We supply workholding to lathe builders, who fit it to their CNC lathes. They ask us for a hydraulic self-centring steady rest with three rollers for long shafts.

1. Volume is 200 a year. Aim for a works cost of about 5,000 euros.
2. It takes work of 30 to 260 mm diameter, loaded from the front, and centres it within 0.06 mm over that range without adjustment.
3. The roller forces add up to 48 kN at 70 bar and fall with the supply. Work weighs up to 500 kg; its weight and the cut together load the rest with 10 kN.
4. The roller surface runs at up to 800 m/min.
5. The lathe gives oil at 10 to 70 bar, at most 4 l/min, through two ISO 7241-A DN6 quick couplings. Full closing takes at most 4 s. The grip must hold if the supply fails. There is no electrical supply.
6. Its side bolts to a bracket wall with four M20 bolts, 365 mm apart in height and 192 mm in depth. The spindle axis lies 189 mm ahead of the front pair, at mid-height.
7. Space at any opening: 500 mm high and 650 mm long. Along the spindle, 145 mm over the body and 190 mm over the coupling nipples.
8. Mass is at most 100 kg, with lifting points.
9. It works in chips and flood coolant. The lathe offers slideway oil at 10 to 45 bar and coolant at up to 10 bar, both through M10 x 1 connections.
10. Rollers must be changeable with the rest on the lathe.

The maker is a general workholding manufacturer with its own machining, grinding and assembly, and outside suppliers for castings, forgings, heat treatment, coatings, sheet metal, plastics, rubber, bearings and hydraulics.

**Design reasoning**

**Three rollers that close by equal steps**

All three rollers must stay on one circle about a fixed centre. Three straight rams at 120 degrees would do it. On 260 mm work a 65 mm roller reaches 195 mm from the centre, and its ram needs 115 mm of travel behind that. Two such rams at 60 degrees span 2 x 310 x sin 60 = 537 mm, over the 500 mm allowed.

I use one slide and two swinging arms. The slide carries the centre roller. The arms pivot 125 mm above and below its axis and are 212 mm long, the same as the distance from pivot to work centre. Each arm roller therefore swings through that centre, and its distance from it is 2 x 212 x sin(t/2), where t is the swing. The arms turn 33 degrees while the slide moves 118.5 mm, from a 265 mm circle to a 28 mm one.

A link from slide to arm would meet this law at only a few diameters. A cam on the slide follows it throughout, so each arm's tail carries a roller on a ground cam.

**48 kN from a 60 mm slot**

Each roller closes as far as the slide moves, so the roller forces add up to the slide's thrust. At 7 MPa, 48 kN needs a 93 mm bore. That bore swallows 810 cm³ a stroke, which takes 12 s at 4 l/min, and it would not fit between the plates.

A 40 mm bore gives 1,257 mm² x 7 MPa = 8.8 kN. A 5.5:1 booster raises this to 48 kN once the rollers touch. At 40 mm/s the bore takes 3.0 l/min and closes in 3.0 s.

A cylinder behind the body would need at least the stroke plus a 26 mm piston, 144.5 mm, where a 40 mm port block can stand. The rest would grow to about 693 mm. So the slide is the barrel, and the piston stands still on a hollow rod that also holds the booster. The thinnest wall round the bore, beside an oil drilling, is 6 mm; a tube of that wall at 42 MPa sees 42 x (26² + 20²)/(26² - 20²) = 164 MPa.

The booster's check valve shuts the oil in if the supply fails. A relief valve behind the centre roller opens at 420 bar if that oil warms.

The thrust pushes the port block off the body. Its four M8 screws of class 12.9 carry 12 kN each, or 330 MPa.

**What reaches the cams and pivots**

The largest work loads the arms most: 19.6 kN on each arm roller from the clamp, and 24.7 kN on the lower one with weight and cut. About the pivot this acts at 212 x cos 22.5° = 196 mm, or 4.8 kNm. The cam pushes at a lever of 93 mm, so it bears 52 kN. Added as vectors, the two forces put 76 kN on the pivot.

- **Follower:** a bought 80 mm track roller with a static rating of 72 kN, 1.4 times the load.
- **Cam:** 24 mm wide. A 40 mm roller radius gives 0.418 x √(52,000 x 210,000/(24 x 40)) = 1,410 MPa. The slide is tempered 42CrMo4, hardened 3 mm deep and ground at cams and guides.
- **Pivot:** a 35 mm case-hardened pin in two bronze bushes. Each bears 38,000/(35 x 23.5) = 46 MPa on average.
- **Arm:** O1 tool steel, 59.6 mm thick. At the floor of the tail's slot, two 6.4 mm cheeks about 70 mm deep take 52,000 x 48/(2 x 6.4 x 70²/6) = 239 MPa.

No spring opens the arms. A return plate on each cam wing catches a small roller on the tail with 0.3 mm of play.

**A tray, a cover and two rails**

The arms and slide work in a 60 mm gap between two 34 mm plates, which makes the body 128 mm thick. One plate and the wall are a single tray; the other plate is a cover. Two rails guide the slide and close the body between slide and hubs.

Milled from solid, the tray would start as a block of 321 x 452 x 94 mm, weighing 107 kg. The cost aim decides against that: tray and cover are forged in O1, then milled, hardened at the guideways and ground. No other piece gets dies. Arms and slide are flame-cut from plate, and rails and port block are milled. The arm is alike on both faces, so one piece serves above and below. Wiper plates are laser-cut and pins are turned.

Cover and rails are screwed to the tray while soft, and their dowel holes are reamed through both pieces. The pivot bores of tray and cover are ground as a pair. This keeps the pivots in line, but the pieces stay a matched set.

**Oil in, chips out**

Seven metering valves in the tray feed the two arms, two followers, two guides and centre roller through 4 mm tubes. The centre roller's tube rolls in a loop in a pocket beside the slide, because its end travels 118.5 mm.

Coolant crosses the cover in 6 mm tubes to a sealed channel at each hub. It runs along the arm and leaves the chip guard behind a spring-steel scraper. Rubber wipers under steel plates seal round the rollers and the slide, and above and below each hub.

The work rollers are bought sealed, crowned roller bearings. At 800 m/min they turn at 3,900 rpm, which rules out plain pads.

**From bench to bracket**

Valves, dowels, rails and pivot pins go into the tray first. The cylinder is closed and pressure-tested on the bench, then lowered in with its port block. The arms drop over the pivot pins, and the return plates are screwed on. The cover follows, then the wipers of slide and hubs, the guards and the scrapers.

To change a roller, its wiper plate and rubber come off, and on an arm the guard too. The set screws are loosened and the pin is drawn out sideways.

**Check against the brief**

- **Volume and cost:** 200 a year suits the chosen processes. Cost is not costed, and the 5,000 euros can't be judged until prices for forgings, bought parts and machining are in; two forgings, one arm for both sides and laser-cut plates serve it.
- **Front loading:** missed above about 245 mm. The open arm rollers stand 256 mm apart, and the scraper lips, even set right back, 246 mm. Larger work must be fed in from the end. The slide must draw back further, until the lips clear 260 mm; the longer stroke, cams and body have to be worked out, and space, mass and closing time again with them.
- **Range:** met without load, 28 to 265 mm between the rollers. Full grip on 30 mm work is to be tested: only 1 mm of stroke is left there, and the give under full clamp takes an estimated 0.9 mm of it.
- **Centring, 0.06 mm:** missed by estimate. Guide play alone may let the work shift by an estimated 0.02 to 0.05 mm when the load changes direction. A miss is likely at full clamp: the centre roller would have to take 0.84 of the 0.9 mm of give to keep the work within 0.06 mm. The cams must be corrected for the give at 70 bar, measured over the range on a trial rest. The give falls with the supply, so below about 65 bar the correction itself puts the work out by more than 0.06 mm. Nor does it help against weight and cut: they add 5.1 kN to the lower arm's 19.6, which at the same give sinks the work by an estimated 0.9 x 5.1/19.6 = 0.2 mm. A remedy for these two misses is still to be found.
- **Grip, 48 kN, with 500 kg and 10 kN of weight and cut:** to be tested. The slim booster must be made to order; without it the grip is 8.8 kN. With it the grip falls with the supply as asked, to 5.5 x 1 MPa x 1,257 mm² = 6.9 kN at 10 bar. The pivot pins bend, so the bush ends see more than 46 MPa; how much more must be worked out before release.
- **Roller speed:** to be tested with the bought rollers, under their 24.7 kN. Their life at that load and 3,900 rpm isn't shown; it must first be calculated from the maker's dynamic rating.
- **Closing time and flow:** 3.0 s and 3.0 l/min by calculation; losses in the drillings, and the time the booster then takes to full grip, are to be tested.
- **Hold on supply failure:** to be tested; it rests on one check valve. The fitting instructions therefore require a pressure switch in the lathe's closing line, set just below the supply in use, which stops the spindle when the supply drops.
- **No electrical supply:** met; the rest has no electrical part, and the pressure switch is in the lathe's own line.
- **Mounting:** met. Bolts are 365 x 192 mm apart, and the axis is 189.2 mm ahead; the 22 mm holes take up the difference.
- **Space:** met. Height is 452 mm, and length at most 588 mm with the scrapers set right back. Thickness is 128 mm, or 163.5 mm over the nipples.
- **Mass and lifting:** met, 91 kg, with M10 eye-bolt threads in the top and bottom edges.
- **Oil and coolant connections:** met, with two ISO 7241-A DN6 nipples and M10 x 1 ports. Sealing against chips and coolant is to be tested.
- **Roller change on the lathe:** met; the 59.6 mm pins come out on the side away from the bracket, clear of the body.

Two trade-offs remain for the user. Crowned rollers can mark soft work at full pressure, so the supply is turned down for it, which for now costs centring. The scrapers are set by hand to suit the diameter; whether the brief's "without adjustment" allows this is a question for the buyer, still unanswered.

The model that follows has neither the wider opening nor the corrected cams yet. These, the centring at lower pressure and under weight and cut, and the unknown pressure at the bush ends hold up its release.

design.py (build123d, millimetres) builds the pieces and their assembly, and ends with product, the parts list, where each made piece names the folder of its shop programs. Its other words: bodies: what moves as one, the first standing still; joins: how the copies of a body hold; joints: a tree, each at 0 in the pose drawn; after: joints that move first; holds_by: the pair that keeps a setting, or hand, or load; flexible: thin and springy; stops: copies that meet at the end of a range; followers: pushed along until they touch; cables: drawn only; order: each copy with the way it comes from, and how far; show: about six seconds of the product at work; stands: false if it is held, hung or bolted down; mounted: what a wall, door or bench holds; part_of: the larger machine; yearly: how many are made in a year; spec: the ratings, loads, sizes and flows of such a product; drives: what moves each axis; tools: tool points with their payload; tolerances: datums, sizes and fits that matter, by piece. Part 1 of 3:

FILE: design.py
"""Hydraulic self-centring steady rest for work of 30 to 260 mm, with its cylinder inside the slide.

Plates, rails and slide are drawn with X along the slide, Y toward the upper arm and Z along the work,
from the point midway between the two pivots. Round pieces are drawn along Z.
"""
from math import asin, atan2, copysign, cos, degrees, hypot, radians, sin, sqrt, tan

from build123d import *


# ---- Shop standards
TAP_DRILL = {3: 2.5, 4: 3.3, 5: 4.2, 6: 5, 8: 6.8, 10: 8.5}
CLEAR = {3: 3.4, 4: 4.5, 6: 6.6, 8: 9}
POCKET_R = 10.5  # corners of deep pockets
LEAD_IN = 0.5
GRIND = 0.15  # stock a side for the wheel
REAMING = (0.2, 0.55)  # a hole to be reamed is drilled so much smaller and deeper
EDGE_BREAK = 0.6
DEBURR, CORNER_BREAK_R = 0.3, 0.5  # on the other edges that a hand meets, and on the corners of milled outlines
DOWEL_M6 = 0.012  # a hardened dowel is so much over its size
SERVICE_D, SERVICE_CORE, SERVICE_THREAD = 10, 9, 9  # the M10 x 1 ports for lubricant, coolant and air

# ---- Self-centring geometry: each arm roller swings through the centre of the work
PIVOT_Y = 125
ARM_L = 212
ROLLER_D, ROLLER_W, ROLLER_RING_D, ROLLER_RING_W, ROLLER_CROWN_R = 65, 24, 44, 28, 500
# The circle between the rollers: slide back, as drawn, slide out. On 30 mm work 1 mm of stroke is left, and the give under the full clamp takes 0.9 of it.
WORK_OPEN, WORK_DRAWN, WORK_SHUT = 265, 254, 28
WORK_X = sqrt(ARM_L**2 - PIVOT_Y**2)
FOLLOWER_AT, RETURN_AT = (121, 182), (144, 198)  # radius and angle on the arm's tail
# On the largest work the clamp puts 19.6 kN on an arm's roller, and weight and cut, 10 kN together, 5.1 more: 52 kN on its cam, and 76 kN on its pivot.
FOLLOWER_D, FOLLOWER_W, FOLLOWER_RING_D, FOLLOWER_RING_W, FOLLOWER_PIN_D = 80, 28, 50, 29, 35  # NUTR3580 with a cylindrical tread, static rating 72 kN


def polar(radius, angle, about=(0, 0)):
    return (about[0] + radius * cos(radians(angle)), about[1] + radius * sin(radians(angle)))


def arm_angle(work):
    """Direction from the upper pivot to its roller when the rest grips this diameter."""
    return degrees(2 * asin((work + ROLLER_D) / 4 / ARM_L) - asin(PIVOT_Y / ARM_L))


def slide_travel(work):
    return (WORK_DRAWN - work) / 2


def track(pin, work, beside=0):
    """Where a pin of the upper tail lies on the slide; beside shifts it square to its path, outward."""
    def centre(d):
        x, y = polar(pin[0], pin[1] + arm_angle(d), (0, PIVOT_Y))
        return x - slide_travel(d), y
    (x0, y0), (x1, y1) = centre(work - 0.01), centre(work + 0.01)
    return polar(beside, degrees(atan2(y1 - y0, x1 - x0)) + 90, centre(work))


def flank(pin, beside, first, last):
    return [track(pin, first + (last - first) * k / 16, beside) for k in range(17)]


BACK, OUT = slide_travel(WORK_OPEN), slide_travel(WORK_SHUT)

# ---- Housing and cover
# Both are forged and soft-annealed. Screwed together, they are drilled and reamed for their dowels; dowelled, they have their pivot bores and rear edge ground. They stay a pair.
BODY_HALF, GAP_HALF = 64, 30  # half the thickness over all, and half the room for arms and slide
PLATE_T = BODY_HALF - GAP_HALF
FRONT_X, REAR_X, TOP_Y = 3, -276, 226
NOTCH_Y, SEAT_X, SEAT_Y = 64, -20, 44.5  # the 45 degree notch and the seat of the slide's wiper
BODY_CORNERS = [(FRONT_X, NOTCH_Y), (FRONT_X, 191.5), (-53, TOP_Y), (-188, TOP_Y), (REAR_X, 136)]
EAR_R = 45
EAR_FILLET = 4.2  # the cutter rounds the roots of the ears
EAR_DEBURR_ARC = 150  # the inner edge of the housing's ears is broken up to where the wipers lie
WIPER_SEAT = 0.5  # depth of the outer hub wipers' seats
SEAM_CHAMFER = 0.8
HUB_ROOM_R = EAR_R + 1
BOLT_D, BOLT_BOSS_R = 22, 17  # clearance for M20, ISO 273 medium
BOLTS = [(-18, 182.5), (-210, 182.5)]
COVER_SCREWS = [(-54, 214), (-194, 200.5), (-263, 54.5)]
RAIL_SCREW = (-19.5, 54.5)
SCREW_SINK_D, SCREW_SINK = 15, 10  # counterbores for ISO 4762 M8
SCREW_BOSS_R = 8.5
COVER_THREAD, RAIL_THREAD, FRAME_THREAD, STRIP_THREAD, PLATE_THREAD = 19, 12, 8, 6.5, 5.5
DOWELS = [(-71, 214), (-176, -219.5)]
DOWEL_D, DOWEL_L, DOWEL_DEEP = 8, 30, 18
DOWEL_WAY_D, DOWEL_WAY_DEEP = 9, 75  # drill, reamer and drift reach each dowel's hole through the housing
BLANKED_HOLES = [(-41, 189), (-246.5, 153)]  # M6, closed by set screws
BLANKED_THREAD = 9
EYE_X, EYE_THREAD = -84, 19  # M10 for the 17 mm shank of DIN 580 eye bolts, in the top and bottom edges of both plates
CAVITY_X = -262
CAVITY_CORNERS = [(CAVITY_X, 143), (-240.5, 164.5), (-197, 164.5), (-169, 212), (-88, 212), (-24, 177)]
RELIEF_DEEP, TERRACE_DEEP, RELIEF_X = 22, 14, -246  # pockets that lighten both plates
RELIEF_CORNERS = [(RELIEF_X, 138), (-226, 158), (-192, 158), (-165, 205), (-108, 205), (-40, 170)]
GUIDEWAY_X, GUIDEWAY_Y = -212, 62  # the two ground tongues that carry slide and rails
LOOP_ROOM_Y, LOOP_ROOM_XS = 30.5, (-25, -50)  # between them the centre roller's oil tube rolls; front ends of that room and of its deep part
HOUSING_RELIEF = [(-40, 104), (-9.5, 82.6), (-24, GUIDEWAY_Y)]  # round the pivot
COVER_RELIEF = [(-48, 174), (-48, 42)]
POCKET_DRAFT, POCKET_FLOOR_R = 7, 6  # the cover's pockets stay as forged
TERRACE_X, TERRACE_Y = -140, -100  # the metering valves stand behind the one and below the other

# ---- Pivots
PIVOT_D, PIVOT_HEAD_D, PIVOT_HEAD_T, PIN_PLAY = 35, 37, 4, 0.02
PIVOT_LOCK_ANGLE, PIVOT_LOCK_Z = 55, 46  # the set screw in the ear; its drilling goes on to the oil tube
PIVOT_LOCK_THREAD, PIVOT_FEED_R = 30.5, 40
PIVOT_BORE_DEEP, PIVOT_OUTLET, PIVOT_OIL_D, PIVOT_PLUG_THREAD = 66, 62, 4, 11
PIN_FLAT, PIN_FLAT_W = 2.5, 10
BUSH_D, BUSH_L, BUSH_FLANGE_D, BUSH_FLANGE_T, BUSH_PRESS, BUSH_PLAY = 42, 25, 48, 2, 0.05, 0.04
BUSH_CLOSURE = 0.04
BUSH_BORE_D = PIVOT_D - PIN_PLAY + BUSH_PLAY + BUSH_CLOSURE
BUSH_SINK_D, BUSH_SINK, HUB_LAND_D = 54.6, 1.9, 39  # an O-ring round each flange keeps the oil on its way to the roller

# ---- Arms, drawn with X from the pivot to the roller; the tip's own axes lean by TIP_LEAN
ARM_HALF, HUB_R, TIP_R, TIP_LEAN = 29.8, 45, 33.5, -19
BACK_R, BACK_ANGLE, THROAT_ANGLE = 228, 57, -57
BACK_END_U, STEP_U, STEP_V = -64.5, -41, -29.5
PLATE_SEAT = 23.5  # from a roller's axis to the seat of its wiper
FORK_HALF, FORK_DEEP, FORK_R = ROLLER_RING_W / 2 + 0.1, 36, 8.2
ROLLER_PIN_D, ROLLER_PIN_SINK_D = 32, 8
ROLLER_PIN_BORE, ROLLER_PIN_THREAD, ROLLER_OIL_D = 53, 9, 3
LOCK_THREAD_END = 11.5  # from the pin's axis: the set screws' taps run out in its bore
LOCK_ANGLE, LOCK_Z = 15, 20.5  # guard screws, and behind them the set screws of the roller pin
ARM_PLUG = (167.5, 6)
ARM_PLUG_THREAD = 8
ARM_OIL_D, ARM_OIL_DEEP, CHEEK_OIL_D, CHEEK_OIL_DEEP, CORE_PLUG_D, CORE_PLUG_L = 11.5, 160, 6, 82, 12, 5
TAIL_HALF, TAIL_SLOT_HALF, TAIL_SLOT_DEEP = 21, FOLLOWER_RING_W / 2 + 0.1, 48
TAIL_END_R, TAIL_LOBE_R, TAIL_ROOTS, TAIL_STEP_R = 38, 12, (151, 234), 1
RETURN_PIN_D, RETURN_SHANK_D, RETURN_SHANK_L, RETURN_PRESS = 14, 12, 6.2, 0.02
RETURN_ROLLER_D, RETURN_PIN_H, RETURN_HEAD_D, RETURN_HEAD_T, RETURN_ROLLER_PLAY = 20, 4.6, 16, 1, 0.05  # the pin's head keeps the roller on
# The follower's ring is clamped between the head of its pin and a cap. The head is tight in the near cheek; the cap slides in the far one.
FOLLOWER_BORE_D, FOLLOWER_PRESS, CAP_L, CAP_FLOOR_T, CAP_GAP, CAP_THREAD = 42, 0.03, 13, 6.5, 0.3, 12

# ---- Slide
# Its core is quenched and tempered; guides and cams are hardened 3 deep, then ground, the cams alike within 0.01, and are left unplated.
# The followers press on them with 1420 MPa at most, which leaves 400 MPa in the core; it yields at 650.
GUIDE_Y, GUIDE_PLAY, SLIDE_HALF_Z = 36, 0.01, 29.96  # the slide is ground to the gap between its rails; the work can then shift 0.02 to 0.05
SLIDE_HALF_Y = GUIDE_Y - GUIDE_PLAY / 2
CENTRE_X = WORK_X - (WORK_DRAWN + ROLLER_D) / 2
NOSE_X = CENTRE_X + PLATE_SEAT
SLIDE_REAR_X = -242
WING_HALF, WING_ROOT_R, WING_STEP_R = 12, 4.2, 0.5
WING_ROOT_Y, SHOULDER_X = SLIDE_HALF_Y + GRIND, -139.5  # the roots of the wings stay unground
CAM_RUN = (275, 22)  # the cams run past both ends of the range
WING_BACK = [(-255, 134), (-255, 105), (SLIDE_REAR_X, 70)]
NOSE_POCKETS = [(34, 38, 5.2), (34, 58, 8.2)]  # half height, depth and corner radius
BORE_D, BORE_ROUGH_D, BORE_RUN_OUT = 40, 39.7, 3
BORE_MOUTH_D, BORE_MOUTH_L = 42.2, 3  # a lead-in of 20 degrees for the seals
RELIEF_VALVE_D, RELIEF_VALVE_L, RELIEF_VALVE_THREAD, RELIEF_WAY_D = 14, 21, 17, 5  # behind the centre roller; its M14 x 1.5 port also serves to bleed and to gauge
SLIDE_OIL_Y, SLIDE_OIL_ZS, SLIDE_PORT, SLIDE_PORT_DEEP, SLIDE_LINK_X = 28, (7, 19), (-146, 24.5), 12, -38
SLIDE_OIL_DEEP, SLIDE_LINK_DEEP, SLIDE_LINK_Z, SLIDE_CHEEK_DEEP = 126, 39, -19.5, 77
OIL_WAY_THREAD, SLIDE_PLUG_THREADS, GLAND_THREAD, RETURN_THREAD = 11, (7.6, 6.6), 18, 17
RETURN_PLAY, RETURN_RIDGE_W, RETURN_FLOOR_T, RETURN_Z = 0.3, 7.5, 3.8, (21.3, 29.7)
RETURN_LIMITS = [(SLIDE_REAR_X, 36.5), (-147.6, 36.5), (-117.4, 66.7), (-117.4, 170), (-228, 170), (-253, 145)]
RETURN_FOOT = [(-260, 30), (-160, 30), (-160, 58), (-215, 88), (-260, 88)]
RETURN_SCREWS, RETURN_DOWELS, RETURN_DOWEL_D = [(-224, 76), (-194, 53)], [(-228, 49), (-171, 49)], 8
RETURN_DOWEL_L, RETURN_DOWEL_DEEP = 20, 10.5
M6_SINK_D, M6_SINK = 11, 7  # counterbores for ISO 4762 M6

# ---- Guide rails, which also close the housing between the slide and the hubs
# The side forces of the two cams cancel; the work's weight and the cut, 10 kN together, put up to 20 kN on one rail.
# Each is screwed down while soft, and its dowel holes are drilled and reamed through it into the housing, with which it stays. Its guide face is ground from those holes.
RAIL_T = 17
RAIL_BACK = [(-33, GUIDEWAY_Y), (-205, GUIDEWAY_Y), (-205, GUIDE_Y)]
RAIL_SCALLOP, RAIL_SCALLOP_Z = [(-70, GUIDEWAY_Y), (-118, 43.5), (-139, 43.5), (-156, GUIDEWAY_Y)], TAIL_HALF + 0.5  # room for the arm's tail
RAIL_BELLY = [(-52, GUIDEWAY_Y), (-80, 78), (-154, 78), (-171, GUIDEWAY_Y)]  # beside the tail it makes up for that room
RAIL_TOP_ANGLE = 257
RAIL_WEB = [(-25.5, GUIDE_Y), (-25.5, 44), (-3.5, 66), (-3.5, 90)]  # the cam's nose comes up behind this wall
RAIL_FILLET = 6.5
RAIL_HOLE_Y, RAIL_SCREW_XS, RAIL_DOWEL_XS = 49, (-196, -158, -70), (-172, -46)
RAIL_DOWEL_D, RAIL_DOWEL_L, RAIL_DOWEL_DEEP = 12, 24, 12.3
RAIL_DOWEL_SEAT_D = RAIL_DOWEL_D - 0.025  # a stepped reamer leaves the rail's hole H7 and the housing's R7, in which the dowel stays fast
RAIL_FRONT_THREAD, RAIL_STRIP_THREAD, RAIL_PORT_THREAD = (13, 15), (7.6, 10), 7
GROOVE_XS, GROOVE_Z, GROOVE_W, GROOVE_DEEP = (-122, -28), 21.5, 3, 1  # the slide covers this oil groove over the whole stroke
RAIL_FEED_X, GROOVE_FEED_X, RAIL_FEED_D, CHANNEL_Y, CHANNEL_RISER = -183, -58, 2.5, 40, 10.5

# ---- Cylinder: the piston stands still, the slide is the barrel
ROD_D, ROD_BORE_D, ROD_THREAD_D, ROD_THREAD_L, FINE_PITCH = 30, 16, 24, 12, 1.5
ROD_SHOULDER_X, ROD_FLATS, ROD_FLATS_AF = -277, (7.5, 17.5), 24
ROD_NECK_D, ROD_NECK_L, ROD_RAMP_L = 28.5, 18, 2.8  # the rod seal passes thread, groove and flats without touching, and climbs a ramp of 15 degrees
PISTON_D, PISTON_L, PISTON_NOSE_D, PISTON_NOSE_L = 39.8, 26, 36, 4  # it leaves a gap of 0.1 behind the seal
BACK_UP_W = 1.5  # both seals of the boosted side have a back-up ring
WEAR_GROOVE, PISTON_GROOVE = (4, 4, 36.9), (11, 3.2 + BACK_UP_W, 32.5)  # start, width and root diameter, to ISO 10766 and ISO 7425-1
ROD_GROOVE = (2, 2.7, 25.3)
GLAND_T, GLAND_SPIGOT_L, GLAND_SIZE, GLAND_R, GLAND_BORE_D = 13, 18, (58, 70), 3, 30.4  # turned as far as its screws allow, the flange still clears the rails by 0.6
GLAND_SCREWS, M8_SINK_D, M8_SINK = (20.5, 26.5), 14, 8.5
GLAND_MOUTH_D, GLAND_MOUTH_L = 33, 5
SEAL_GROOVE, BAND_GROOVE, GLAND_GROOVE = (-5.5, 3.2, 37.3), (2, 4, 33.1), (8.3, 3.3, 36)  # the seal's is to ISO 7425-2
PISTON_BACK = SLIDE_REAR_X + GLAND_SPIGOT_L + OUT - ROD_SHOULDER_X
ROD_L = PISTON_BACK + PISTON_L
BORE_DEEP = ROD_SHOULDER_X + ROD_L - BACK - SLIDE_REAR_X
BOOSTER_D, BOOSTER_BODY_D, BOOSTER_L, BOOSTER_THREAD_D, BOOSTER_HEAD_D, BOOSTER_SINK = 20, 17.5, 100, 24, 28, 4
BOOSTER_THREAD_L, BOOSTER_GROOVE, BOOSTER_LAND_END, BOOSTER_LEAD_IN = 10, (-20.5, 2 + BACK_UP_W, 17.6), 23, 2.2
TUBE_D, TUBE_BORE_D, TUBE_L, TUBE_GROOVE = 12, 6, 126, (1.5, 2, 9.6)  # it floats by 1 between block and booster, so that the rod seats on its shoulder

# ---- Port block, drawn along Z from its seat
BLOCK_SIZE, BLOCK_L, BLOCK_R = (120, 84), 40, 5
BLOCK_SPIGOT_D, BLOCK_SPIGOT_L = 44, 6  # the spigot drops into a slot of the rear wall, whose sides keep the block square
BLOCK_SCREWS, BLOCK_THREAD = (40, 31.5), 17
RISER_D, RISER_DEEP, EXPANDER_D, EXPANDER_L, EXPANDER_SINK = 6, 46, 7, 7.5, 0.3  # the cross drilling and its sealing plug
BLOCK_CHAMBER, BLOCK_TUBE_SEAT, BLOCK_RISER_Z = -22.5, -28.5, -33
PORT_D, PORT_THREAD, PORT_BORE_D = 14, 13, 8  # M14 x 1.5 ports in a flat face for the seal, as ISO 9974-1
OPEN_PORT, CLOSE_PORT = (9, -17.5), (-17.5, -29.5)  # 29 apart, for couplers up to 28 across

# ---- Lubrication
INLET_Y, GALLERY_Z = -173, 54.5
GALLERY_DEEP = 120
VALVE_STEPS = [(7, 10), (8, 7)]  # core and thread of the M8 x 1 ports
(_X0, _Y0), (_X1, _Y1) = BODY_CORNERS[-1], BODY_CORNERS[-2]
INLET = (_X0 + (_X1 - _X0) * (-INLET_Y - _Y0) / (_Y1 - _Y0), INLET_Y)
GALLERY_ANGLE = degrees(atan2(_X1 - _X0, _Y1 - _Y0))
VALVES = [polar(32 + 14 * k, GALLERY_ANGLE, INLET) for k in range(7)]
VALVE_TURNS = (90, 90, 90, 90, 60, -90, -45)  # of their outlets, from the gallery
VALVE_H, VALVE_OUTLET, OIL_TUBE_D = 16, 10, 4
ELBOW_H, ELBOW_OUTLET, ELBOW_REACH, ELBOW_THREAD = 13, 9, 11, 6
CLIP_X, CLIP_YS, CLIP_THREAD = -222, (-35, 35), 6.6  # two clips keep the upper half's tubes on the pocket's floor, clear of the slide
LOOP_CLIP_X, LOOP_Y = -92, -18  # a third holds the fixed end of the centre roller's loop
CLIP_W, CLIP_T, CLIP_HOLE_D, CLIP_TUBES = 10, 1, 4.8, (8.5, 12.6, 16.7)  # DIN 72571 for up to three 4 mm tubes
DRAIN_X, AIR_Y = -128, 85  # spent oil leaves through the bottom wall; for sealing air, the plug of the port in the rear wall goes into that drain

# ---- Coolant flush: from the cover's rear edge to a ring channel under each hub, along the arm, and through the guard to a nozzle
FLUSH_INLET_Y, FLUSH_Z, FLUSH_TUBE_D, FLUSH_D = 100, -41, 6, 4
FLUSH_R, FLUSH_CHANNEL, FLUSH_GROOVE = 33, (6, 3), (40, 3.3, 1.8)  # the channel's radius, width and depth, and the same for the O-ring round it
FLUSH_SLANT, FLUSH_SOCKET, FLUSH_SEAT_X = 10, 9.5, -46.5  # the seat of the tube's cartridge is drilled from the pocket
ARM_FLUSH_Y, ARM_FLUSH_DEEP, ARM_RISER_DEEP = 26, 158, 25
FLUSH_U, FLUSH_RECESS = -55.5, (9, 1.15)  # where it passes from the arm to the guard, inside an O-ring
GUARD_DRILLINGS = [(6, 5.6, 54.5), (8, 8, 93.5)]  # behind the front and under the top: the plug's size, its thread, and the depth
NOZZLE_D, NOZZLE_AT, NOZZLE_L = 2.5, 2.6, 27

# ---- Wipers: a steel plate on a rubber sheet
WIPER_T, WIPER_PLATE_T, DOT_D = 2.5, 1.5, 2
WINDOW_HALF, LIP_HALF = (25.5, 16), (22, 12.3)
PLATE_SCREW_Z = 23.5
NOSE_SCREW_Y, ARM_SCREW_US, ARM_DOT_U, ARM_PLATE_US = 29.5, (-32.5, 14), -8, (STEP_U + 0.3, 23.5)
FRAME_SIZE, FRAME_WINDOW, FRAME_T, FRAME_LIP = (122, 88), (69, 79), 2, 0.5
FRAME_SCREW_Z, FRAME_SCREW_YS, FRAME_DOT_Y = 48.5, (-36, 0, 36), 18
STRIP_W, STRIP_T, STRIP_Y, STRIP_HALF, STRIP_LIP = 59, 1.5, 51.5, 4, 44.3
STRIP_SCREW_ZS, STRIP_DOT_Z = (-22, 0, 22), 11

# ---- Chip guards, in the axes of the arm's tip
GUARD_TOP_V, GUARD_FRONT = 47, 47
GUARD_CHIN, GUARD_CHIN_ANGLE = (27.9, -27.9), 48.5
GUARD_SINK_D, GUARD_SEAT = 17, 38.5
GUARD_DEBURR = 0.2  # the counterbores lie close to the side faces
GUARD_PLUG_PROUD = 1  # the plug of the drilling behind the front
SCRAPER_THREAD = 7
# Under 42 mm the two lips meet. Pressed quite flat they are strained by 0.4 %, and the strip springs back from 0.7 %.
SCRAPER_T, SCRAPER_FLAT, SCRAPER_R, SCRAPER_BEND, SCRAPER_TIP = 0.2, 34, 25, 34, 3
SCRAPER_START, SCRAPER_SCREW = 34, 19.5  # along the chin from its corner
SCRAPER_SLOT, SCRAPER_SLOT_Z, SCRAPER_SLOT_AHEAD = (4.5, 22), 22, 6  # width and length; how far its middle lies from the screw toward the lip

IN, OUTWARD, FORWARD, REARWARD = (0, 0, -1), (0, 0, 1), (1, 0, 0), (-1, 0, 0)
UP = (Align.CENTER, Align.CENTER, Align.MIN)
DOWN = (Align.CENTER, Align.CENTER, Align.MAX)


# ======== Helpers
def pair(points):
    """Each point and its mirror image below the slide's axis."""
    return [(x, side * y) for x, y in points for side in (1, -1)]


def mirrored(points):
    return [(x, -y) for x, y in reversed(points)]


def four(x, y):
    return [(a * x, b * y) for a in (1, -1) for b in (1, -1)]


def tip(u, v):
    """A point in the axes of the arm's tip."""
    return polar(v, TIP_LEAN + 90, polar(u, TIP_LEAN, (ARM_L, 0)))


def heading(angle):
    return (*polar(1, angle), 0)


def planes(at, way):
    """One place, or a pattern if at is a list."""
    return [Plane(p, z_dir=way) for p in (at if isinstance(at, list) else [at])]


def hole(at, way, d, depth, lead_in=0.0, ahead=0):
    """It starts so far ahead of a slanting face."""
    with Locations([p.offset(-ahead) for p in planes(at, way)]):
        Cylinder(d / 2, depth + ahead, align=UP, mode=Mode.SUBTRACT)
        if lead_in:
            Cone(d / 2 + lead_in, d / 2, lead_in, align=UP, mode=Mode.SUBTRACT)


def drill_point(at, way, d, depth, angle=118, ahead=0):
    """A blind hole with the cone that its drill leaves."""
    hole(at, way, d, depth, ahead=ahead)
    with Locations([p.offset(depth) for p in planes(at, way)]):
        Cone(d / 2, 0, d / 2 / tan(radians(angle / 2)), align=UP, mode=Mode.SUBTRACT)


def deburr(at, way, d, size=DEBURR):
    """Breaks the edge at the mouth of a hole."""
    hole(at, way, d, size, size)


def level(points, z):
    return [(x, y, z) for x, y in points]


def drilled_depth(d, thread):
    """A tap needs two pitches of hole below its thread."""
    return thread + 2 * (d - TAP_DRILL[d])


def tapped(at, way, d, thread, drilled=None):
    hole(at, way, TAP_DRILL[d], drilled or drilled_depth(d, thread))
    hole(at, way, d, thread)


def service_port(at, way, drilled, thread=SERVICE_THREAD):
    drill_point(at, way, SERVICE_CORE, drilled)
    hole(at, way, SERVICE_D, thread)


def revolved(*profile):
    """A round body from (diameter, z) corners."""
    with BuildSketch(Plane.XZ) as section:
        with BuildLine():
            Polyline([(d / 2, z) for d, z in profile], close=True)
        make_face()
    revolve(section.sketch, Axis.Z)


def groove(spec, d, shift=0):
    """Corners of a groove in a face of diameter d, toward +Z."""
    start, width, root = spec
    return [(d, start + shift), (root, start + shift), (root, start + width + shift), (d, start + width + shift)]


def corners_at(sketch, points):
    return [sketch.vertices().sort_by_distance((*p, 0))[0] for p in points]


def polygon(points, mode=Mode.ADD):
    area = sum(a[0] * b[1] - a[1] * b[0] for a, b in zip(points, [*points[1:], points[0]]))
    Polygon(*(points if area > 0 else points[::-1]), align=None, mode=mode)


def rounded(points, radius=POCKET_R):
    with BuildSketch() as outline:
        polygon(points)
        fillet(outline.vertices(), radius)
    return outline.sketch


def coves(plane, wall, half, radius):
    """The section of the two fillets where a tongue of this half thickness leaves a wall."""
    with BuildSketch(plane, mode=Mode.PRIVATE) as section:
        with Locations((wall, 0)):
            Rectangle(2 * radius, 2 * (half + radius))
        with Locations(pair([(wall + radius, half + radius)])):
            Circle(radius, mode=Mode.SUBTRACT)
    return section.sketch


def slab(sketch, z0, z1, mode=Mode.ADD):
    extrude(sketch.moved(Location((0, 0, z0))), z1 - z0, dir=(0, 0, 1), mode=mode)


def broken_slab(sketch, z0, z1, ends=(0, -1), size=DEBURR):
    """A slab with the edges of its lower (0) and upper (-1) face broken."""
    with BuildPart(mode=Mode.PRIVATE) as plate:
        slab(sketch, z0, z1)
        chamfer([edge for end in ends for edge in plate.edges().group_by(Axis.Z)[end]], size)
    add(plate.part)


def block(xs, ys, zs, mode=Mode.SUBTRACT):
    with Locations((min(xs), min(ys), min(zs))):
        Box(*(abs(b - a) for a, b in (xs, ys, zs)), align=Align.MIN, mode=mode)


# ======== Housing and cover
def body_corners():
    notch = (SEAT_X + 0.3, NOTCH_Y - FRONT_X + SEAT_X + 0.3)
    return [notch, *BODY_CORNERS, *mirrored([notch, *BODY_CORNERS])]


def plate_outline():
    with BuildSketch() as outline:
        polygon(body_corners())
        with Locations(pair([(0, PIVOT_Y)])):
            Circle(EAR_R)
        fillet(corners_at(outline, pair([(FRONT_X, PIVOT_Y + EAR_R), (FRONT_X, PIVOT_Y - EAR_R)])), EAR_FILLET)
    return outline.sketch


def cavity_outline():
    """The room for slide and arms, open to the front."""
    half = [*CAVITY_CORNERS, (0, PIVOT_Y), (60, PIVOT_Y)]
    boss_x, boss_y = COVER_SCREWS[-1]
    with BuildSketch() as room:
        polygon([*half, *mirrored(half)])
        with Locations(pair(BOLTS[:1])):
            Circle(BOLT_BOSS_R, mode=Mode.SUBTRACT)
        with Locations(pair([(boss_x, boss_y)])):
            Circle(SCREW_BOSS_R, mode=Mode.SUBTRACT)
        with Locations(pair([(0, PIVOT_Y)])):
            Circle(HUB_ROOM_R)
        roots = [(CAVITY_X, boss_y + SCREW_BOSS_R), (CAVITY_X, boss_y - SCREW_BOSS_R), (BOLTS[0][0] - BOLT_BOSS_R, BOLTS[0][1])]
        fillet(corners_at(room, pair(CAVITY_CORNERS[:-1] + roots)), POCKET_R)
    return room.sketch


def wall_outline():
    with BuildSketch() as wall:
        polygon(body_corners())
        with Locations((FRONT_X - WIPER_SEAT, 0)):
            Rectangle(10, 2 * TOP_Y, align=(Align.MIN, Align.CENTER), mode=Mode.SUBTRACT)
    return wall.sketch


def housing_reliefs():
    """The whole pocket, and its two deep parts, which leave a terrace for the metering valves."""
    def tongue(front):
        return [(GUIDEWAY_X, GUIDEWAY_Y), (GUIDEWAY_X, LOOP_ROOM_Y), (front, LOOP_ROOM_Y)]
    half, (whole, deep) = RELIEF_CORNERS + HOUSING_RELIEF, map(tongue, LOOP_ROOM_XS)
    rear = [*half, *deep, *mirrored(deep[1:]), (GUIDEWAY_X, TERRACE_Y), (RELIEF_X, TERRACE_Y)]
    front = mirrored([(TERRACE_X, half[4][1]), *half[4:], (TERRACE_X, GUIDEWAY_Y)])
    return rounded(half + whole + mirrored(half + whole)), rounded(rear) + rounded(front)


def cover_reliefs(stock=0):
    """The two forged pockets beside the guideway, up to the joint or through its stock."""
    half = [*RELIEF_CORNERS[:-1], *COVER_RELIEF, (RELIEF_X, COVER_RELIEF[-1][1])]
    floor = rounded(half).moved(Location((0, 0, -GAP_HALF - RELIEF_DEEP)))
    with BuildPart(mode=Mode.PRIVATE) as pockets:
        extrude(floor, RELIEF_DEEP + stock, dir=(0, 0, 1), taper=-POCKET_DRAFT)
        fillet(pockets.edges().group_by(Axis.Z)[0], POCKET_FLOOR_R)
        mirror(about=Plane.XZ)
    return pockets.part


def rail_holes(xs):
    return [(x, RAIL_HOLE_Y) for x in xs]


PIVOT_POINTS = pair([(0, PIVOT_Y)])
TERRACE_Z, RELIEF_Z = GAP_HALF + TERRACE_DEEP, GAP_HALF + RELIEF_DEEP
CLIP_POINTS = [*((CLIP_X, y, RELIEF_Z) for y in CLIP_YS), (LOOP_CLIP_X, LOOP_Y + CLIP_TUBES[0], RELIEF_Z)]
# Mouth, direction and depth of the lubricant's inlet, the drain and the port for sealing air
HOUSING_PORTS = [((*INLET, GALLERY_Z), heading(GALLERY_ANGLE), GALLERY_DEEP), ((DRAIN_X, -TOP_Y, 0), (0, 1, 0), TOP_Y - CAVITY_CORNERS[3][1] + 3),
                 ((REAR_X, AIR_Y, 0), FORWARD, CAVITY_X - REAR_X + 3)]
FLUSH_INLETS = level(pair([(REAR_X, FLUSH_INLET_Y)]), FLUSH_Z)
FLUSH_SEATS, FLUSH_WAY = level(pair([(FLUSH_SEAT_X, PIVOT_Y)]), FLUSH_Z), (cos(radians(FLUSH_SLANT)), 0, -sin(radians(FLUSH_SLANT)))
FLUSH_RISERS, FLUSH_RISER_DEEP = level(pair([(-FLUSH_R, PIVOT_Y)]), -GAP_HALF), 15
FLUSH_DRILLINGS = [(SERVICE_CORE, FLUSH_SOCKET), (FLUSH_D, -FLUSH_R - FLUSH_SEAT_X)]


def frame_threads(side):
    return [(SEAT_X, y, side * FRAME_SCREW_Z) for y in FRAME_SCREW_YS]


def block_threads(side):
    return [(REAR_X, s * BLOCK_SCREWS[1], side * BLOCK_SCREWS[0]) for s in (1, -1)]


def eye_threads(side):
    return [((EYE_X, s * TOP_Y, side * (GAP_HALF + PLATE_T / 2)), (0, -s, 0)) for s in (1, -1)]


def strip_threads(x, *ys):
    return [(x, y, z) for y in ys for z in STRIP_SCREW_ZS]


OUTER_STRIP_THREADS = strip_threads(FRONT_X - WIPER_SEAT, PIVOT_Y + STRIP_Y, -PIVOT_Y - STRIP_Y)
INNER_STRIP_THREADS = strip_threads(FRONT_X, PIVOT_Y - STRIP_Y)


def front_and_rear(side):
    """What housing (side 1) and cover (side -1) share: the bolt holes, the wiper's seat, and the threads for wiper, port block and eye bolts."""
    block((SEAT_X, 0), (-SEAT_Y, SEAT_Y), (-BODY_HALF, BODY_HALF))
    hole(level(pair(BOLTS), side * BODY_HALF), (0, 0, -side), BOLT_D, 2 * BODY_HALF, DEBURR)
    tapped(frame_threads(side), REARWARD, 4, FRAME_THREAD)
    tapped(block_threads(side), FORWARD, 8, BLOCK_THREAD)
    for place in eye_threads(side):
        tapped(*place, 10, EYE_THREAD)
        deburr(*place, 10)


def pivot_lock(side):
    """Mouth and direction of the drilling through a near ear."""
    x, y = polar(EAR_R, PIVOT_LOCK_ANGLE, (0, PIVOT_Y))
    return (x, side * y, PIVOT_LOCK_Z), heading(180 + side * PIVOT_LOCK_ANGLE)


def spigot_outline(d, length):
    """Across the cylinder's axis: round, and square toward the cover, which lies along +X."""
    with BuildSketch() as outline:
        Circle(d / 2)
        Rectangle(length, d, align=(Align.MIN, Align.CENTER))
    return outline.sketch


def make_housing():
    with BuildPart() as housing:
        slab(plate_outline(), GAP_HALF, BODY_HALF)
        chamfer(housing.edges().group_by(Axis.Z)[-1], EDGE_BREAK)
        for x, y in PIVOT_POINTS:
            with BuildSketch(Plane((x, y, GAP_HALF), x_dir=heading(-EAR_DEBURR_ARC / 2), z_dir=heading(-EAR_DEBURR_ARC / 2 - 90))):
                polygon([(EAR_R - 2 * DEBURR, -DEBURR), (EAR_R + DEBURR, -DEBURR), (EAR_R + DEBURR, 2 * DEBURR)])
            revolve(axis=Axis((x, y, 0), OUTWARD), revolution_arc=EAR_DEBURR_ARC, mode=Mode.SUBTRACT)
        broken_slab(wall_outline() - cavity_outline(), -GAP_HALF, GAP_HALF, ends=(0,))
        shallow, deep = housing_reliefs()
        slab(shallow, GAP_HALF, TERRACE_Z, Mode.SUBTRACT)
        slab(deep, GAP_HALF, RELIEF_Z, Mode.SUBTRACT)
        front_and_rear(1)
        screws = level(pair([*COVER_SCREWS, RAIL_SCREW]), BODY_HALF)
        hole(screws, IN, CLEAR[8], 2 * BODY_HALF)
        hole(screws, IN, SCREW_SINK_D, SCREW_SINK, DEBURR)
        hole(level(DOWELS, -GAP_HALF), OUTWARD, DOWEL_D, GAP_HALF + BODY_HALF, LEAD_IN)
        drill_point(level(DOWELS, BODY_HALF), IN, DOWEL_WAY_D, DOWEL_WAY_DEEP, 140)
        deburr(level(DOWELS, BODY_HALF), IN, DOWEL_WAY_D)
        tapped(level(pair(BLANKED_HOLES), BODY_HALF), IN, 6, BLANKED_THREAD)
        deburr(level(pair(BLANKED_HOLES), BODY_HALF), IN, 6)
        tapped(level(pair(rail_holes(RAIL_SCREW_XS)), GAP_HALF), OUTWARD, 6, RAIL_THREAD)
        hole(level(pair(rail_holes(RAIL_DOWEL_XS)), GAP_HALF), OUTWARD, RAIL_DOWEL_SEAT_D, RAIL_DOWEL_DEEP, LEAD_IN)
        hole(level(PIVOT_POINTS, GAP_HALF), OUTWARD, PIVOT_D, PLATE_T, LEAD_IN)
        hole(level(PIVOT_POINTS, BODY_HALF), IN, PIVOT_HEAD_D + 0.2, PIVOT_HEAD_T, DEBURR)
        for side in (1, -1):
            tapped(*pivot_lock(side), 8, PIVOT_LOCK_THREAD, EAR_R + PIVOT_FEED_R + 1)
        tapped(OUTER_STRIP_THREADS, REARWARD, 3, STRIP_THREAD)
        extrude(Plane((REAR_X, 0, 0), x_dir=IN, z_dir=FORWARD) * spigot_outline(BLOCK_SPIGOT_D, GAP_HALF), CAVITY_X - REAR_X, dir=FORWARD, mode=Mode.SUBTRACT)
        for port in HOUSING_PORTS:
            service_port(*port)
            deburr(*port[:2], SERVICE_D)
        for port in level(VALVES, TERRACE_Z):
            drill_point(port, OUTWARD, *VALVE_STEPS[0], 140)
            hole(port, OUTWARD, *VALVE_STEPS[1])
        tapped(CLIP_POINTS, OUTWARD, 4, CLIP_THREAD)
    return housing.part


def make_cover():
    with BuildPart() as cover:
        slab(plate_outline(), -BODY_HALF, -GAP_HALF)
        chamfer(cover.edges().group_by(Axis.Z)[0], EDGE_BREAK)
        chamfer(cover.edges().group_by(Axis.Z)[-1], SEAM_CHAMFER)
        add(cover_reliefs(), mode=Mode.SUBTRACT)
        front_and_rear(-1)
        tapped(level(pair(COVER_SCREWS), -GAP_HALF), IN, 8, COVER_THREAD)
        hole(level(DOWELS, -GAP_HALF), IN, DOWEL_D, DOWEL_L - DOWEL_DEEP + 0.5, LEAD_IN)
        hole(level(PIVOT_POINTS, -GAP_HALF), IN, PIVOT_D, PLATE_T, LEAD_IN)
        deburr(level(PIVOT_POINTS, -BODY_HALF), OUTWARD, PIVOT_D)
        # Coolant: in at the rear edge, by a tube across the pocket, and up to a channel round the pivot
        service_port(FLUSH_INLETS, FORWARD, RELIEF_X - REAR_X + 3)
        deburr(FLUSH_INLETS, FORWARD, SERVICE_D)
        for radius, width, depth in ((FLUSH_R, *FLUSH_CHANNEL), FLUSH_GROOVE):
            with BuildSketch(Plane.XY.offset(-GAP_HALF)):
                with Locations(PIVOT_POINTS):
                    Circle(radius + width / 2)
                    Circle(radius - width / 2, mode=Mode.SUBTRACT)
            extrude(amount=-depth, mode=Mode.SUBTRACT)
        hole(FLUSH_RISERS, IN, FLUSH_D + 1, FLUSH_RISER_DEEP)
        for d, depth in FLUSH_DRILLINGS:
            drill_point(FLUSH_SEATS, FLUSH_WAY, d, depth, ahead=1)
    return cover.part


def rail_outline(middle=RAIL_BELLY):
    front = (FRONT_X, PIVOT_Y - sqrt(HUB_ROOM_R**2 - FRONT_X**2))
    top = polar(HUB_ROOM_R, RAIL_TOP_ANGLE, (0, PIVOT_Y))
    with BuildSketch() as outline:
        with BuildLine():
            Polyline(top, RAIL_BACK[0], *middle, *RAIL_BACK[1:], (SEAT_X, GUIDE_Y), (SEAT_X, SEAT_Y), (SEAT_Y - NOTCH_Y + FRONT_X, SEAT_Y), (FRONT_X, NOTCH_Y), front)
            RadiusArc(front, top, HUB_ROOM_R)
        make_face()
        fillet(corners_at(outline, [RAIL_BACK[0], *middle]), POCKET_R)
    return outline.sketch


def rail_web_outline():
    with BuildSketch() as web:
        polygon([*RAIL_WEB, (20, RAIL_WEB[-1][1]), (20, GUIDE_Y)])
        fillet(corners_at(web, RAIL_WEB[2:3]), RAIL_FILLET)
        add(rail_outline(), mode=Mode.INTERSECT)
    return web.sketch


RAIL_PORT = (RAIL_FEED_X, GUIDEWAY_Y, GROOVE_Z), (0, -1, 0)
CHANNEL_ENDS = [(RAIL_FEED_X, CHANNEL_Y), (GROOVE_FEED_X, CHANNEL_Y)]


def make_upper_rail():
    top = GAP_HALF - RAIL_T
    with BuildPart() as rail:
        slab(rail_outline(), RAIL_SCALLOP_Z, GAP_HALF)
        slab(rail_outline(RAIL_SCALLOP), top, RAIL_SCALLOP_Z)
        slab(rail_web_outline(), -GAP_HALF, top)
        tapped((*RAIL_SCREW, GAP_HALF), IN, 8, *RAIL_FRONT_THREAD)
        for x, y in rail_holes(RAIL_SCREW_XS):
            hole((x, y, top), (0, 0, 1), CLEAR[6], RAIL_T)
            hole((x, y, top), (0, 0, 1), M6_SINK_D, M6_SINK)
        for x, y in rail_holes(RAIL_DOWEL_XS):
            hole((x, y, GAP_HALF), (0, 0, -1), RAIL_DOWEL_D, RAIL_T, LEAD_IN)
        tapped(INNER_STRIP_THREADS, REARWARD, 3, *RAIL_STRIP_THREAD)
        # Oil: in at the back, up to the seat, along it past dowel and screws, and down to the groove in the guide face
        tapped(*RAIL_PORT, 6, RAIL_PORT_THREAD)
        hole(*RAIL_PORT, RAIL_FEED_D, GUIDEWAY_Y - CHANNEL_Y)
        for at in level(CHANNEL_ENDS, GAP_HALF):
            drill_point(at, IN, GROOVE_W, CHANNEL_RISER, 140)
        with BuildSketch(Plane.XY.offset(GAP_HALF)):
            with Locations(((RAIL_FEED_X + GROOVE_FEED_X) / 2, CHANNEL_Y)):
                SlotCenterToCenter(GROOVE_FEED_X - RAIL_FEED_X, GROOVE_W)
        extrude(amount=-GROOVE_DEEP, mode=Mode.SUBTRACT)
        hole((GROOVE_FEED_X, GUIDE_Y, GROOVE_Z), (0, 1, 0), RAIL_FEED_D, CHANNEL_Y - GUIDE_Y)
        with BuildSketch(Plane.XZ.offset(-GUIDE_Y)):
            with Locations((sum(GROOVE_XS) / 2, GROOVE_Z)):
                SlotCenterToCenter(GROOVE_XS[1] - GROOVE_XS[0], GROOVE_W)
        extrude(amount=-GROOVE_DEEP, mode=Mode.SUBTRACT)
    return rail.part


def make_lower_rail():
    with BuildPart() as rail:
        add(make_upper_rail())
        mirror(about=Plane.XZ, mode=Mode.REPLACE)
    return rail.part


# ======== Arms
TIP_END_U = sqrt(TIP_R**2 - PLATE_SEAT**2)
FOLLOWER, RETURN_PIN = polar(*FOLLOWER_AT), polar(*RETURN_AT)
FORK_X, TAIL_SLOT_X = ARM_L - FORK_DEEP, FOLLOWER[0] + TAIL_SLOT_DEEP
ARM_DRILLINGS = [((FORK_X, ARM_PLUG[1], 0), ARM_OIL_DEEP), ((FORK_X, ARM_FLUSH_Y, 0), ARM_FLUSH_DEEP)]  # for oil and for coolant
HUB_PORT = (sqrt(FLUSH_R**2 - ARM_FLUSH_Y**2), ARM_FLUSH_Y)
ARM_RISER = (*tip(FLUSH_U, TIP_R), 0), heading(TIP_LEAN - 90), FLUSH_D, ARM_RISER_DEEP
BUSH_SEAT = ARM_HALF - BUSH_SINK
HUB_LAND_HALF = BUSH_SEAT + BUSH_FLANGE_T - BUSH_L - 0.5


def jaw_outline():
    back, throat = polar(HUB_R, BACK_ANGLE), polar(HUB_R, THROAT_ANGLE)
    with BuildSketch() as jaw:
        with BuildLine():
            RadiusArc(back, tip(BACK_END_U, TIP_R), BACK_R)
            Line(tip(BACK_END_U, TIP_R), tip(0, TIP_R))
            ThreePointArc(tip(0, TIP_R), tip(TIP_R, 0), tip(TIP_END_U, -PLATE_SEAT))
            Polyline(tip(TIP_END_U, -PLATE_SEAT), tip(STEP_U, -PLATE_SEAT), tip(STEP_U, STEP_V))
            TangentArc(throat, tip(STEP_U, STEP_V), tangent=polar(1, THROAT_ANGLE + 90))
            ThreePointArc(back, (-HUB_R, 0), throat)
        make_face()
        fillet(corners_at(jaw, [back]), POCKET_R)
        fillet(corners_at(jaw, [tip(STEP_U, STEP_V)]), CORNER_BREAK_R)
    return jaw.sketch


def touching(point, centre, radius, side):
    """Where a line from the point touches the circle."""
    dx, dy = point[0] - centre[0], point[1] - centre[1]
    return polar(radius, degrees(atan2(dy, dx)) + side * (90 - degrees(asin(radius / hypot(dx, dy)))), centre)

def tail_outline():
    outer, inner = (polar(HUB_R, a) for a in TAIL_ROOTS)
    apart = hypot(RETURN_PIN[0] - FOLLOWER[0], RETURN_PIN[1] - FOLLOWER[1])
    end = degrees(atan2(RETURN_PIN[1] - FOLLOWER[1], RETURN_PIN[0] - FOLLOWER[0]) + asin((TAIL_END_R - TAIL_LOBE_R) / apart)) - 90
    a, b = touching(outer, FOLLOWER, TAIL_END_R, 1), polar(TAIL_END_R, end, FOLLOWER)
    c, d = polar(TAIL_LOBE_R, end, RETURN_PIN), touching(inner, RETURN_PIN, TAIL_LOBE_R, -1)
    with BuildSketch() as tail:
        with BuildLine():
            Line(outer, a)
            RadiusArc(a, b, -TAIL_END_R)
            Line(b, c)
            RadiusArc(c, d, -TAIL_LOBE_R)
            Line(d, inner)
            ThreePointArc(inner, (HUB_R, 0), outer)
        make_face()
        fillet(corners_at(tail, [outer, inner]), POCKET_R)
    return tail.sketch


def fork_slot(x, half):
    """A slot across an arm, open away from the pivot, with round corners at its floor."""
    with BuildSketch(Plane((x, 0, 0), x_dir=(x, 0, 0), z_dir=(0, 1, 0))) as section:
        RectangleRounded(110, 2 * half, FORK_R, align=(Align.MIN, Align.CENTER))
    extrude(section.sketch, 70, both=True, mode=Mode.SUBTRACT)


def arm_lock(z):
    return (*polar(TIP_R, TIP_LEAN + LOCK_ANGLE, (ARM_L, 0)), z), heading(180 + TIP_LEAN + LOCK_ANGLE)


def make_arm():
    """Alike on both faces: the lower arm is the same piece turned over."""
    with BuildPart() as arm:
        broken_slab(jaw_outline(), -ARM_HALF, ARM_HALF)
        slab(tail_outline(), -TAIL_HALF, TAIL_HALF)
        with BuildPart():
            revolve(coves(Plane.XZ, HUB_R, TAIL_HALF, TAIL_STEP_R), Axis.Z)
            slab(tail_outline(), -ARM_HALF, ARM_HALF, Mode.INTERSECT)
        fork_slot(FORK_X, FORK_HALF)
        fork_slot(TAIL_SLOT_X, TAIL_SLOT_HALF)
        for side in (1, -1):
            face, inward = side * ARM_HALF, (0, 0, -side)
            hole((0, 0, face), inward, HUB_LAND_D, ARM_HALF)
            hole((0, 0, face), inward, BUSH_SINK_D, BUSH_SINK)
            hole((0, 0, side * BUSH_SEAT), inward, BUSH_D, BUSH_SEAT - HUB_LAND_HALF, LEAD_IN)
            hole((ARM_L, 0, face), inward, ROLLER_PIN_D, ARM_HALF, LEAD_IN)
            hole((*FOLLOWER, side * TAIL_HALF), inward, FOLLOWER_BORE_D, TAIL_HALF, LEAD_IN)
            hole((*RETURN_PIN, side * TAIL_HALF), inward, RETURN_SHANK_D, TAIL_HALF, LEAD_IN)
            for u in ARM_SCREW_US:
                tapped((*tip(u, -PLATE_SEAT), side * PLATE_SCREW_Z), heading(TIP_LEAN + 90), 4, PLATE_THREAD)
            # Oil: from the hub along the arm, across it, and through a cheek to the roller pin
            tapped((*ARM_PLUG, face), inward, 6, ARM_PLUG_THREAD, ARM_HALF)
            tapped(*arm_lock(side * LOCK_Z), 8, TIP_R - LOCK_THREAD_END)
            drill_point(*arm_lock(side * LOCK_Z), CHEEK_OIL_D, CHEEK_OIL_DEEP)
            # Coolant: in through the hub's far face (the near one is plugged), along the arm, and out under the guard
            tapped((*HUB_PORT, face), inward, 6, ARM_PLUG_THREAD, ARM_HALF)
        for mouth, depth in ARM_DRILLINGS:
            hole(mouth, REARWARD, ARM_OIL_D, depth)
            hole(mouth, REARWARD, CORE_PLUG_D, CORE_PLUG_L)
        hole(*ARM_RISER)
    return arm.part


def guard_corners():
    """Top front corner, and the corner where the front meets the chin."""
    c, s = polar(1, LOCK_ANGLE)
    along = (GUARD_FRONT - GUARD_CHIN[0] * c - GUARD_CHIN[1] * s) / cos(radians(GUARD_CHIN_ANGLE - LOCK_ANGLE))
    return ((GUARD_FRONT - GUARD_TOP_V * s) / c, GUARD_TOP_V), polar(along, GUARD_CHIN_ANGLE, GUARD_CHIN)


def guard_outline():
    with BuildSketch() as outline:
        with BuildLine():
            Polyline((0, TIP_R), (BACK_END_U, TIP_R), (BACK_END_U, GUARD_TOP_V), *guard_corners(), GUARD_CHIN, (TIP_END_U, -PLATE_SEAT))
            ThreePointArc((TIP_END_U, -PLATE_SEAT), (TIP_R, 0), (0, TIP_R))
        make_face()
        fillet(corners_at(outline, [(BACK_END_U, TIP_R), (BACK_END_U, GUARD_TOP_V), *guard_corners(), GUARD_CHIN, (TIP_END_U, -PLATE_SEAT)]), CORNER_BREAK_R)
    return outline.sketch


# The coolant runs in the middle of the guard's top and front, and leaves behind the scraper, toward the roller.
GUARD_WAY_V, GUARD_DROP = (TIP_R + GUARD_TOP_V) / 2, (TIP_R + GUARD_FRONT) / 2
GUARD_INLET = (FLUSH_U, TIP_R, 0), (0, 1, 0)
GUARD_WAYS = [(((GUARD_DROP - GUARD_TOP_V * sin(radians(LOCK_ANGLE))) / cos(radians(LOCK_ANGLE)), GUARD_TOP_V, 0), heading(LOCK_ANGLE - 90)), ((BACK_END_U, GUARD_WAY_V, 0), FORWARD)]
NOZZLE = (*polar(NOZZLE_AT, GUARD_CHIN_ANGLE + 90, GUARD_CHIN), 0), heading(GUARD_CHIN_ANGLE)


def make_chip_guard():
    with BuildPart() as guard:
        broken_slab(guard_outline(), -ARM_HALF, ARM_HALF, size=GUARD_DEBURR)
        for side in (1, -1):
            mouth = (*polar(GUARD_FRONT, LOCK_ANGLE), side * LOCK_Z)
            hole(mouth, heading(180 + LOCK_ANGLE), CLEAR[8], GUARD_FRONT - TIP_R + 2)
            hole(mouth, heading(180 + LOCK_ANGLE), GUARD_SINK_D, GUARD_FRONT - GUARD_SEAT, GUARD_DEBURR)
            tapped((*polar(SCRAPER_SCREW, GUARD_CHIN_ANGLE, GUARD_CHIN), side * SCRAPER_SLOT_Z), heading(GUARD_CHIN_ANGLE + 90), 4, SCRAPER_THREAD)
        hole(*GUARD_INLET, *FLUSH_RECESS)
        hole(*GUARD_INLET, FLUSH_D, GUARD_WAY_V - TIP_R)
        for way, (d, thread, depth) in zip(GUARD_WAYS, GUARD_DRILLINGS):
            drill_point(*way, TAP_DRILL[d], depth, ahead=1)
            hole(*way, d, thread, ahead=1)
        hole(*NOZZLE, NOZZLE_D, NOZZLE_L, ahead=1)
    return guard.part


SCRAPER_SLOTS = pair([(SCRAPER_START - SCRAPER_SCREW + SCRAPER_SLOT_AHEAD, SCRAPER_SLOT_Z)])


def make_scraper():
    """Its flat lies on z = 0 and runs along X to the lip, which curls up."""
    centre = (SCRAPER_FLAT, SCRAPER_T + SCRAPER_R)
    with BuildPart() as scraper:
        with BuildSketch(Plane.XZ):
            with BuildLine():
                ends = []
                for r in (SCRAPER_R, SCRAPER_R + SCRAPER_T):
                    start, middle, end = (polar(r, SCRAPER_BEND * k / 2 - 90, centre) for k in range(3))
                    ends.append(((0, start[1]), polar(SCRAPER_TIP, SCRAPER_BEND, end)))
                    Line(ends[-1][0], start)
                    ThreePointArc(start, middle, end)
                    Line(end, ends[-1][1])
                for a, b in zip(*ends):
                    Line(a, b)
            make_face()
        extrude(amount=ARM_HALF, both=True)
        with BuildSketch():
            with Locations(SCRAPER_SLOTS):
                SlotOverall(SCRAPER_SLOT[1], SCRAPER_SLOT[0])
        extrude(amount=SCRAPER_T, mode=Mode.SUBTRACT)
    return scraper.part


# ======== Slide
def wing_outline():
    """The upper wing: its edge is the envelope of the follower."""
    cam = flank(FOLLOWER_AT, -FOLLOWER_D / 2, *CAM_RUN)
    root = (cam[0][0] - cam[0][1] + WING_ROOT_Y, WING_ROOT_Y)
    with BuildSketch() as wing:
        with BuildLine():
            Spline(cam)
            Polyline(cam[-1], *WING_BACK, (SLIDE_REAR_X, 0), (SHOULDER_X, 0), (SHOULDER_X, WING_ROOT_Y), root, cam[0])
        make_face()
        fillet(corners_at(wing, [root]), WING_ROOT_R)
        fillet(corners_at(wing, WING_BACK[-1:]), POCKET_R)
    return wing.sketch


POCKET_FLOOR_X = NOSE_X - NOSE_POCKETS[-1][1]


def slide_oil_way():
    """Mouth and direction of the long drilling from the roller's pocket to the port in the near face."""
    x, (front, rear) = POCKET_FLOOR_X + 0.7, SLIDE_OIL_ZS
    return (x, SLIDE_OIL_Y, front), tuple(Vector(SLIDE_PORT[0] - x, 0, rear - front).normalized())


RELIEF_STEPS = [(RELIEF_VALVE_D, RELIEF_VALVE_THREAD), (RELIEF_VALVE_D - FINE_PITCH, RELIEF_VALVE_L), (RELIEF_WAY_D, POCKET_FLOOR_X - SLIDE_REAR_X - BORE_DEEP + 1)]


def make_slide():
    with BuildPart() as slide:
        extrude(coves(Plane.YZ, WING_ROOT_Y, WING_HALF, WING_STEP_R), SLIDE_REAR_X, dir=FORWARD)
        slab(wing_outline(), -SLIDE_HALF_Z, SLIDE_HALF_Z, Mode.INTERSECT)
        slab(wing_outline(), -WING_HALF, WING_HALF)
        mirror(about=Plane.XZ)
        block((SLIDE_REAR_X, NOSE_X), (-SLIDE_HALF_Y, SLIDE_HALF_Y), (-SLIDE_HALF_Z, SLIDE_HALF_Z), Mode.ADD)
        for half, depth, radius in NOSE_POCKETS:
            with BuildSketch(Plane.YZ.offset(NOSE_X)):
                RectangleRounded(2 * half, 2 * FORK_HALF, radius)
            extrude(amount=-depth, mode=Mode.SUBTRACT)
        for side in (1, -1):
            hole((CENTRE_X, 0, side * SLIDE_HALF_Z), (0, 0, -side), ROLLER_PIN_D, SLIDE_HALF_Z, LEAD_IN)
        for y, z in four(NOSE_SCREW_Y, PLATE_SCREW_Z):
            tapped((NOSE_X, y, z), REARWARD, 4, PLATE_THREAD)
        hole((SLIDE_REAR_X, 0, 0), (1, 0, 0), BORE_ROUGH_D, BORE_DEEP)
        hole((SLIDE_REAR_X, 0, 0), (1, 0, 0), BORE_D, BORE_DEEP - BORE_RUN_OUT)
        with Locations(Plane((SLIDE_REAR_X, 0, 0), z_dir=FORWARD)):
            Cone(BORE_MOUTH_D / 2, BORE_D / 2, BORE_MOUTH_L, align=UP, mode=Mode.SUBTRACT)
        for d, depth in RELIEF_STEPS:
            hole((POCKET_FLOOR_X, 0, 0), REARWARD, d, depth)
        for z, y in four(*GLAND_SCREWS):
            tapped((SLIDE_REAR_X, y, z), FORWARD, 8, GLAND_THREAD)
        for x, y in pair(RETURN_SCREWS):
            tapped((x, y, -WING_HALF), OUTWARD, 6, RETURN_THREAD)
        for x, y in pair(RETURN_DOWELS):
            hole((x, y, -WING_HALF), (0, 0, 1), RETURN_DOWEL_D, RETURN_DOWEL_DEEP, LEAD_IN)
        # Oil: in at the near face, forward, across, down, and through the far cheek to the roller pin
        tapped((*SLIDE_PORT, SLIDE_HALF_Z), IN, 5, ELBOW_THREAD)
        drill_point((*SLIDE_PORT, SLIDE_HALF_Z), IN, TAP_DRILL[5], SLIDE_PORT_DEEP, 140)
        service_port(*slide_oil_way(), SLIDE_OIL_DEEP, OIL_WAY_THREAD)
        tapped((SLIDE_LINK_X, SLIDE_OIL_Y, -SLIDE_HALF_Z), OUTWARD, 5, SLIDE_PLUG_THREADS[0], SLIDE_LINK_DEEP)
        tapped((SLIDE_LINK_X, SLIDE_HALF_Y, SLIDE_LINK_Z), (0, -1, 0), 5, SLIDE_PLUG_THREADS[1], SLIDE_HALF_Y + 1)
        tapped((NOSE_X, 0, -LOCK_Z), (-1, 0, 0), 8, PLATE_SEAT - LOCK_THREAD_END)
        hole((NOSE_X, 0, -LOCK_Z), (-1, 0, 0), CHEEK_OIL_D, SLIDE_CHEEK_DEEP)
    return slide.part


def return_outline(beside):
    """The part of a return plate that lies inward of a line beside the return pin's path."""
    edge = flank(RETURN_AT, beside, 300, 0)
    with BuildSketch() as outline:
        with BuildLine():
            Spline(edge)
            Polyline(edge[-1], (edge[-1][0] - 20, 0), (edge[0][0], 0), edge[0])
        make_face()
        polygon(RETURN_LIMITS, Mode.INTERSECT)
    return outline.sketch


def return_levels():
    """Outlines of the whole plate, of the ridge that pulls the roller, and of the foot."""
    inner = RETURN_ROLLER_D / 2 + RETURN_PLAY
    whole = return_outline(inner + RETURN_RIDGE_W)
    with BuildSketch() as foot:
        polygon(RETURN_FOOT)
        add(whole, mode=Mode.INTERSECT)
    return whole, whole - return_outline(inner), foot.sketch


def make_upper_return_plate():
    whole, ridge, foot = return_levels()
    floor = RETURN_FLOOR_T - RETURN_Z[1]
    with BuildPart() as plate:
        slab(whole, -RETURN_Z[1], floor)
        slab(ridge, floor, -RETURN_Z[0])
        slab(foot, floor, -WING_HALF)
        for x, y in RETURN_SCREWS:
            hole((x, y, -RETURN_Z[1]), (0, 0, 1), CLEAR[6], RETURN_Z[1])
            hole((x, y, -RETURN_Z[1]), (0, 0, 1), M6_SINK_D, M6_SINK)
        for x, y in RETURN_DOWELS:
            hole((x, y, -WING_HALF), (0, 0, -1), RETURN_DOWEL_D, RETURN_DOWEL_DEEP, LEAD_IN)
    return plate.part


def make_lower_return_plate():
    with BuildPart() as plate:
        add(make_upper_return_plate())
        mirror(about=Plane.XZ, mode=Mode.REPLACE)
    return plate.part


# ======== Cylinder
ROD_FIT_D, NECK_FIT_D = ROD_D - 0.04, ROD_NECK_D - 0.04
ROD_RELIEF_D, ROD_RELIEF_L = ROD_THREAD_D - 2.2, 3
BOOSTER_SEAT = ROD_L - BOOSTER_SINK
ROD_PORT_Z, ROD_PORT_D = PISTON_BACK - 2.5, 4
BOOSTER_STEPS = [(BOOSTER_HEAD_D + 0.4, BOOSTER_SINK), (BOOSTER_THREAD_D, BOOSTER_SINK + BOOSTER_THREAD_L + 1),
                 (BOOSTER_THREAD_D - FINE_PITCH, BOOSTER_SINK + BOOSTER_THREAD_L + 3.5), (BOOSTER_D, BOOSTER_SINK + BOOSTER_L + 6)]
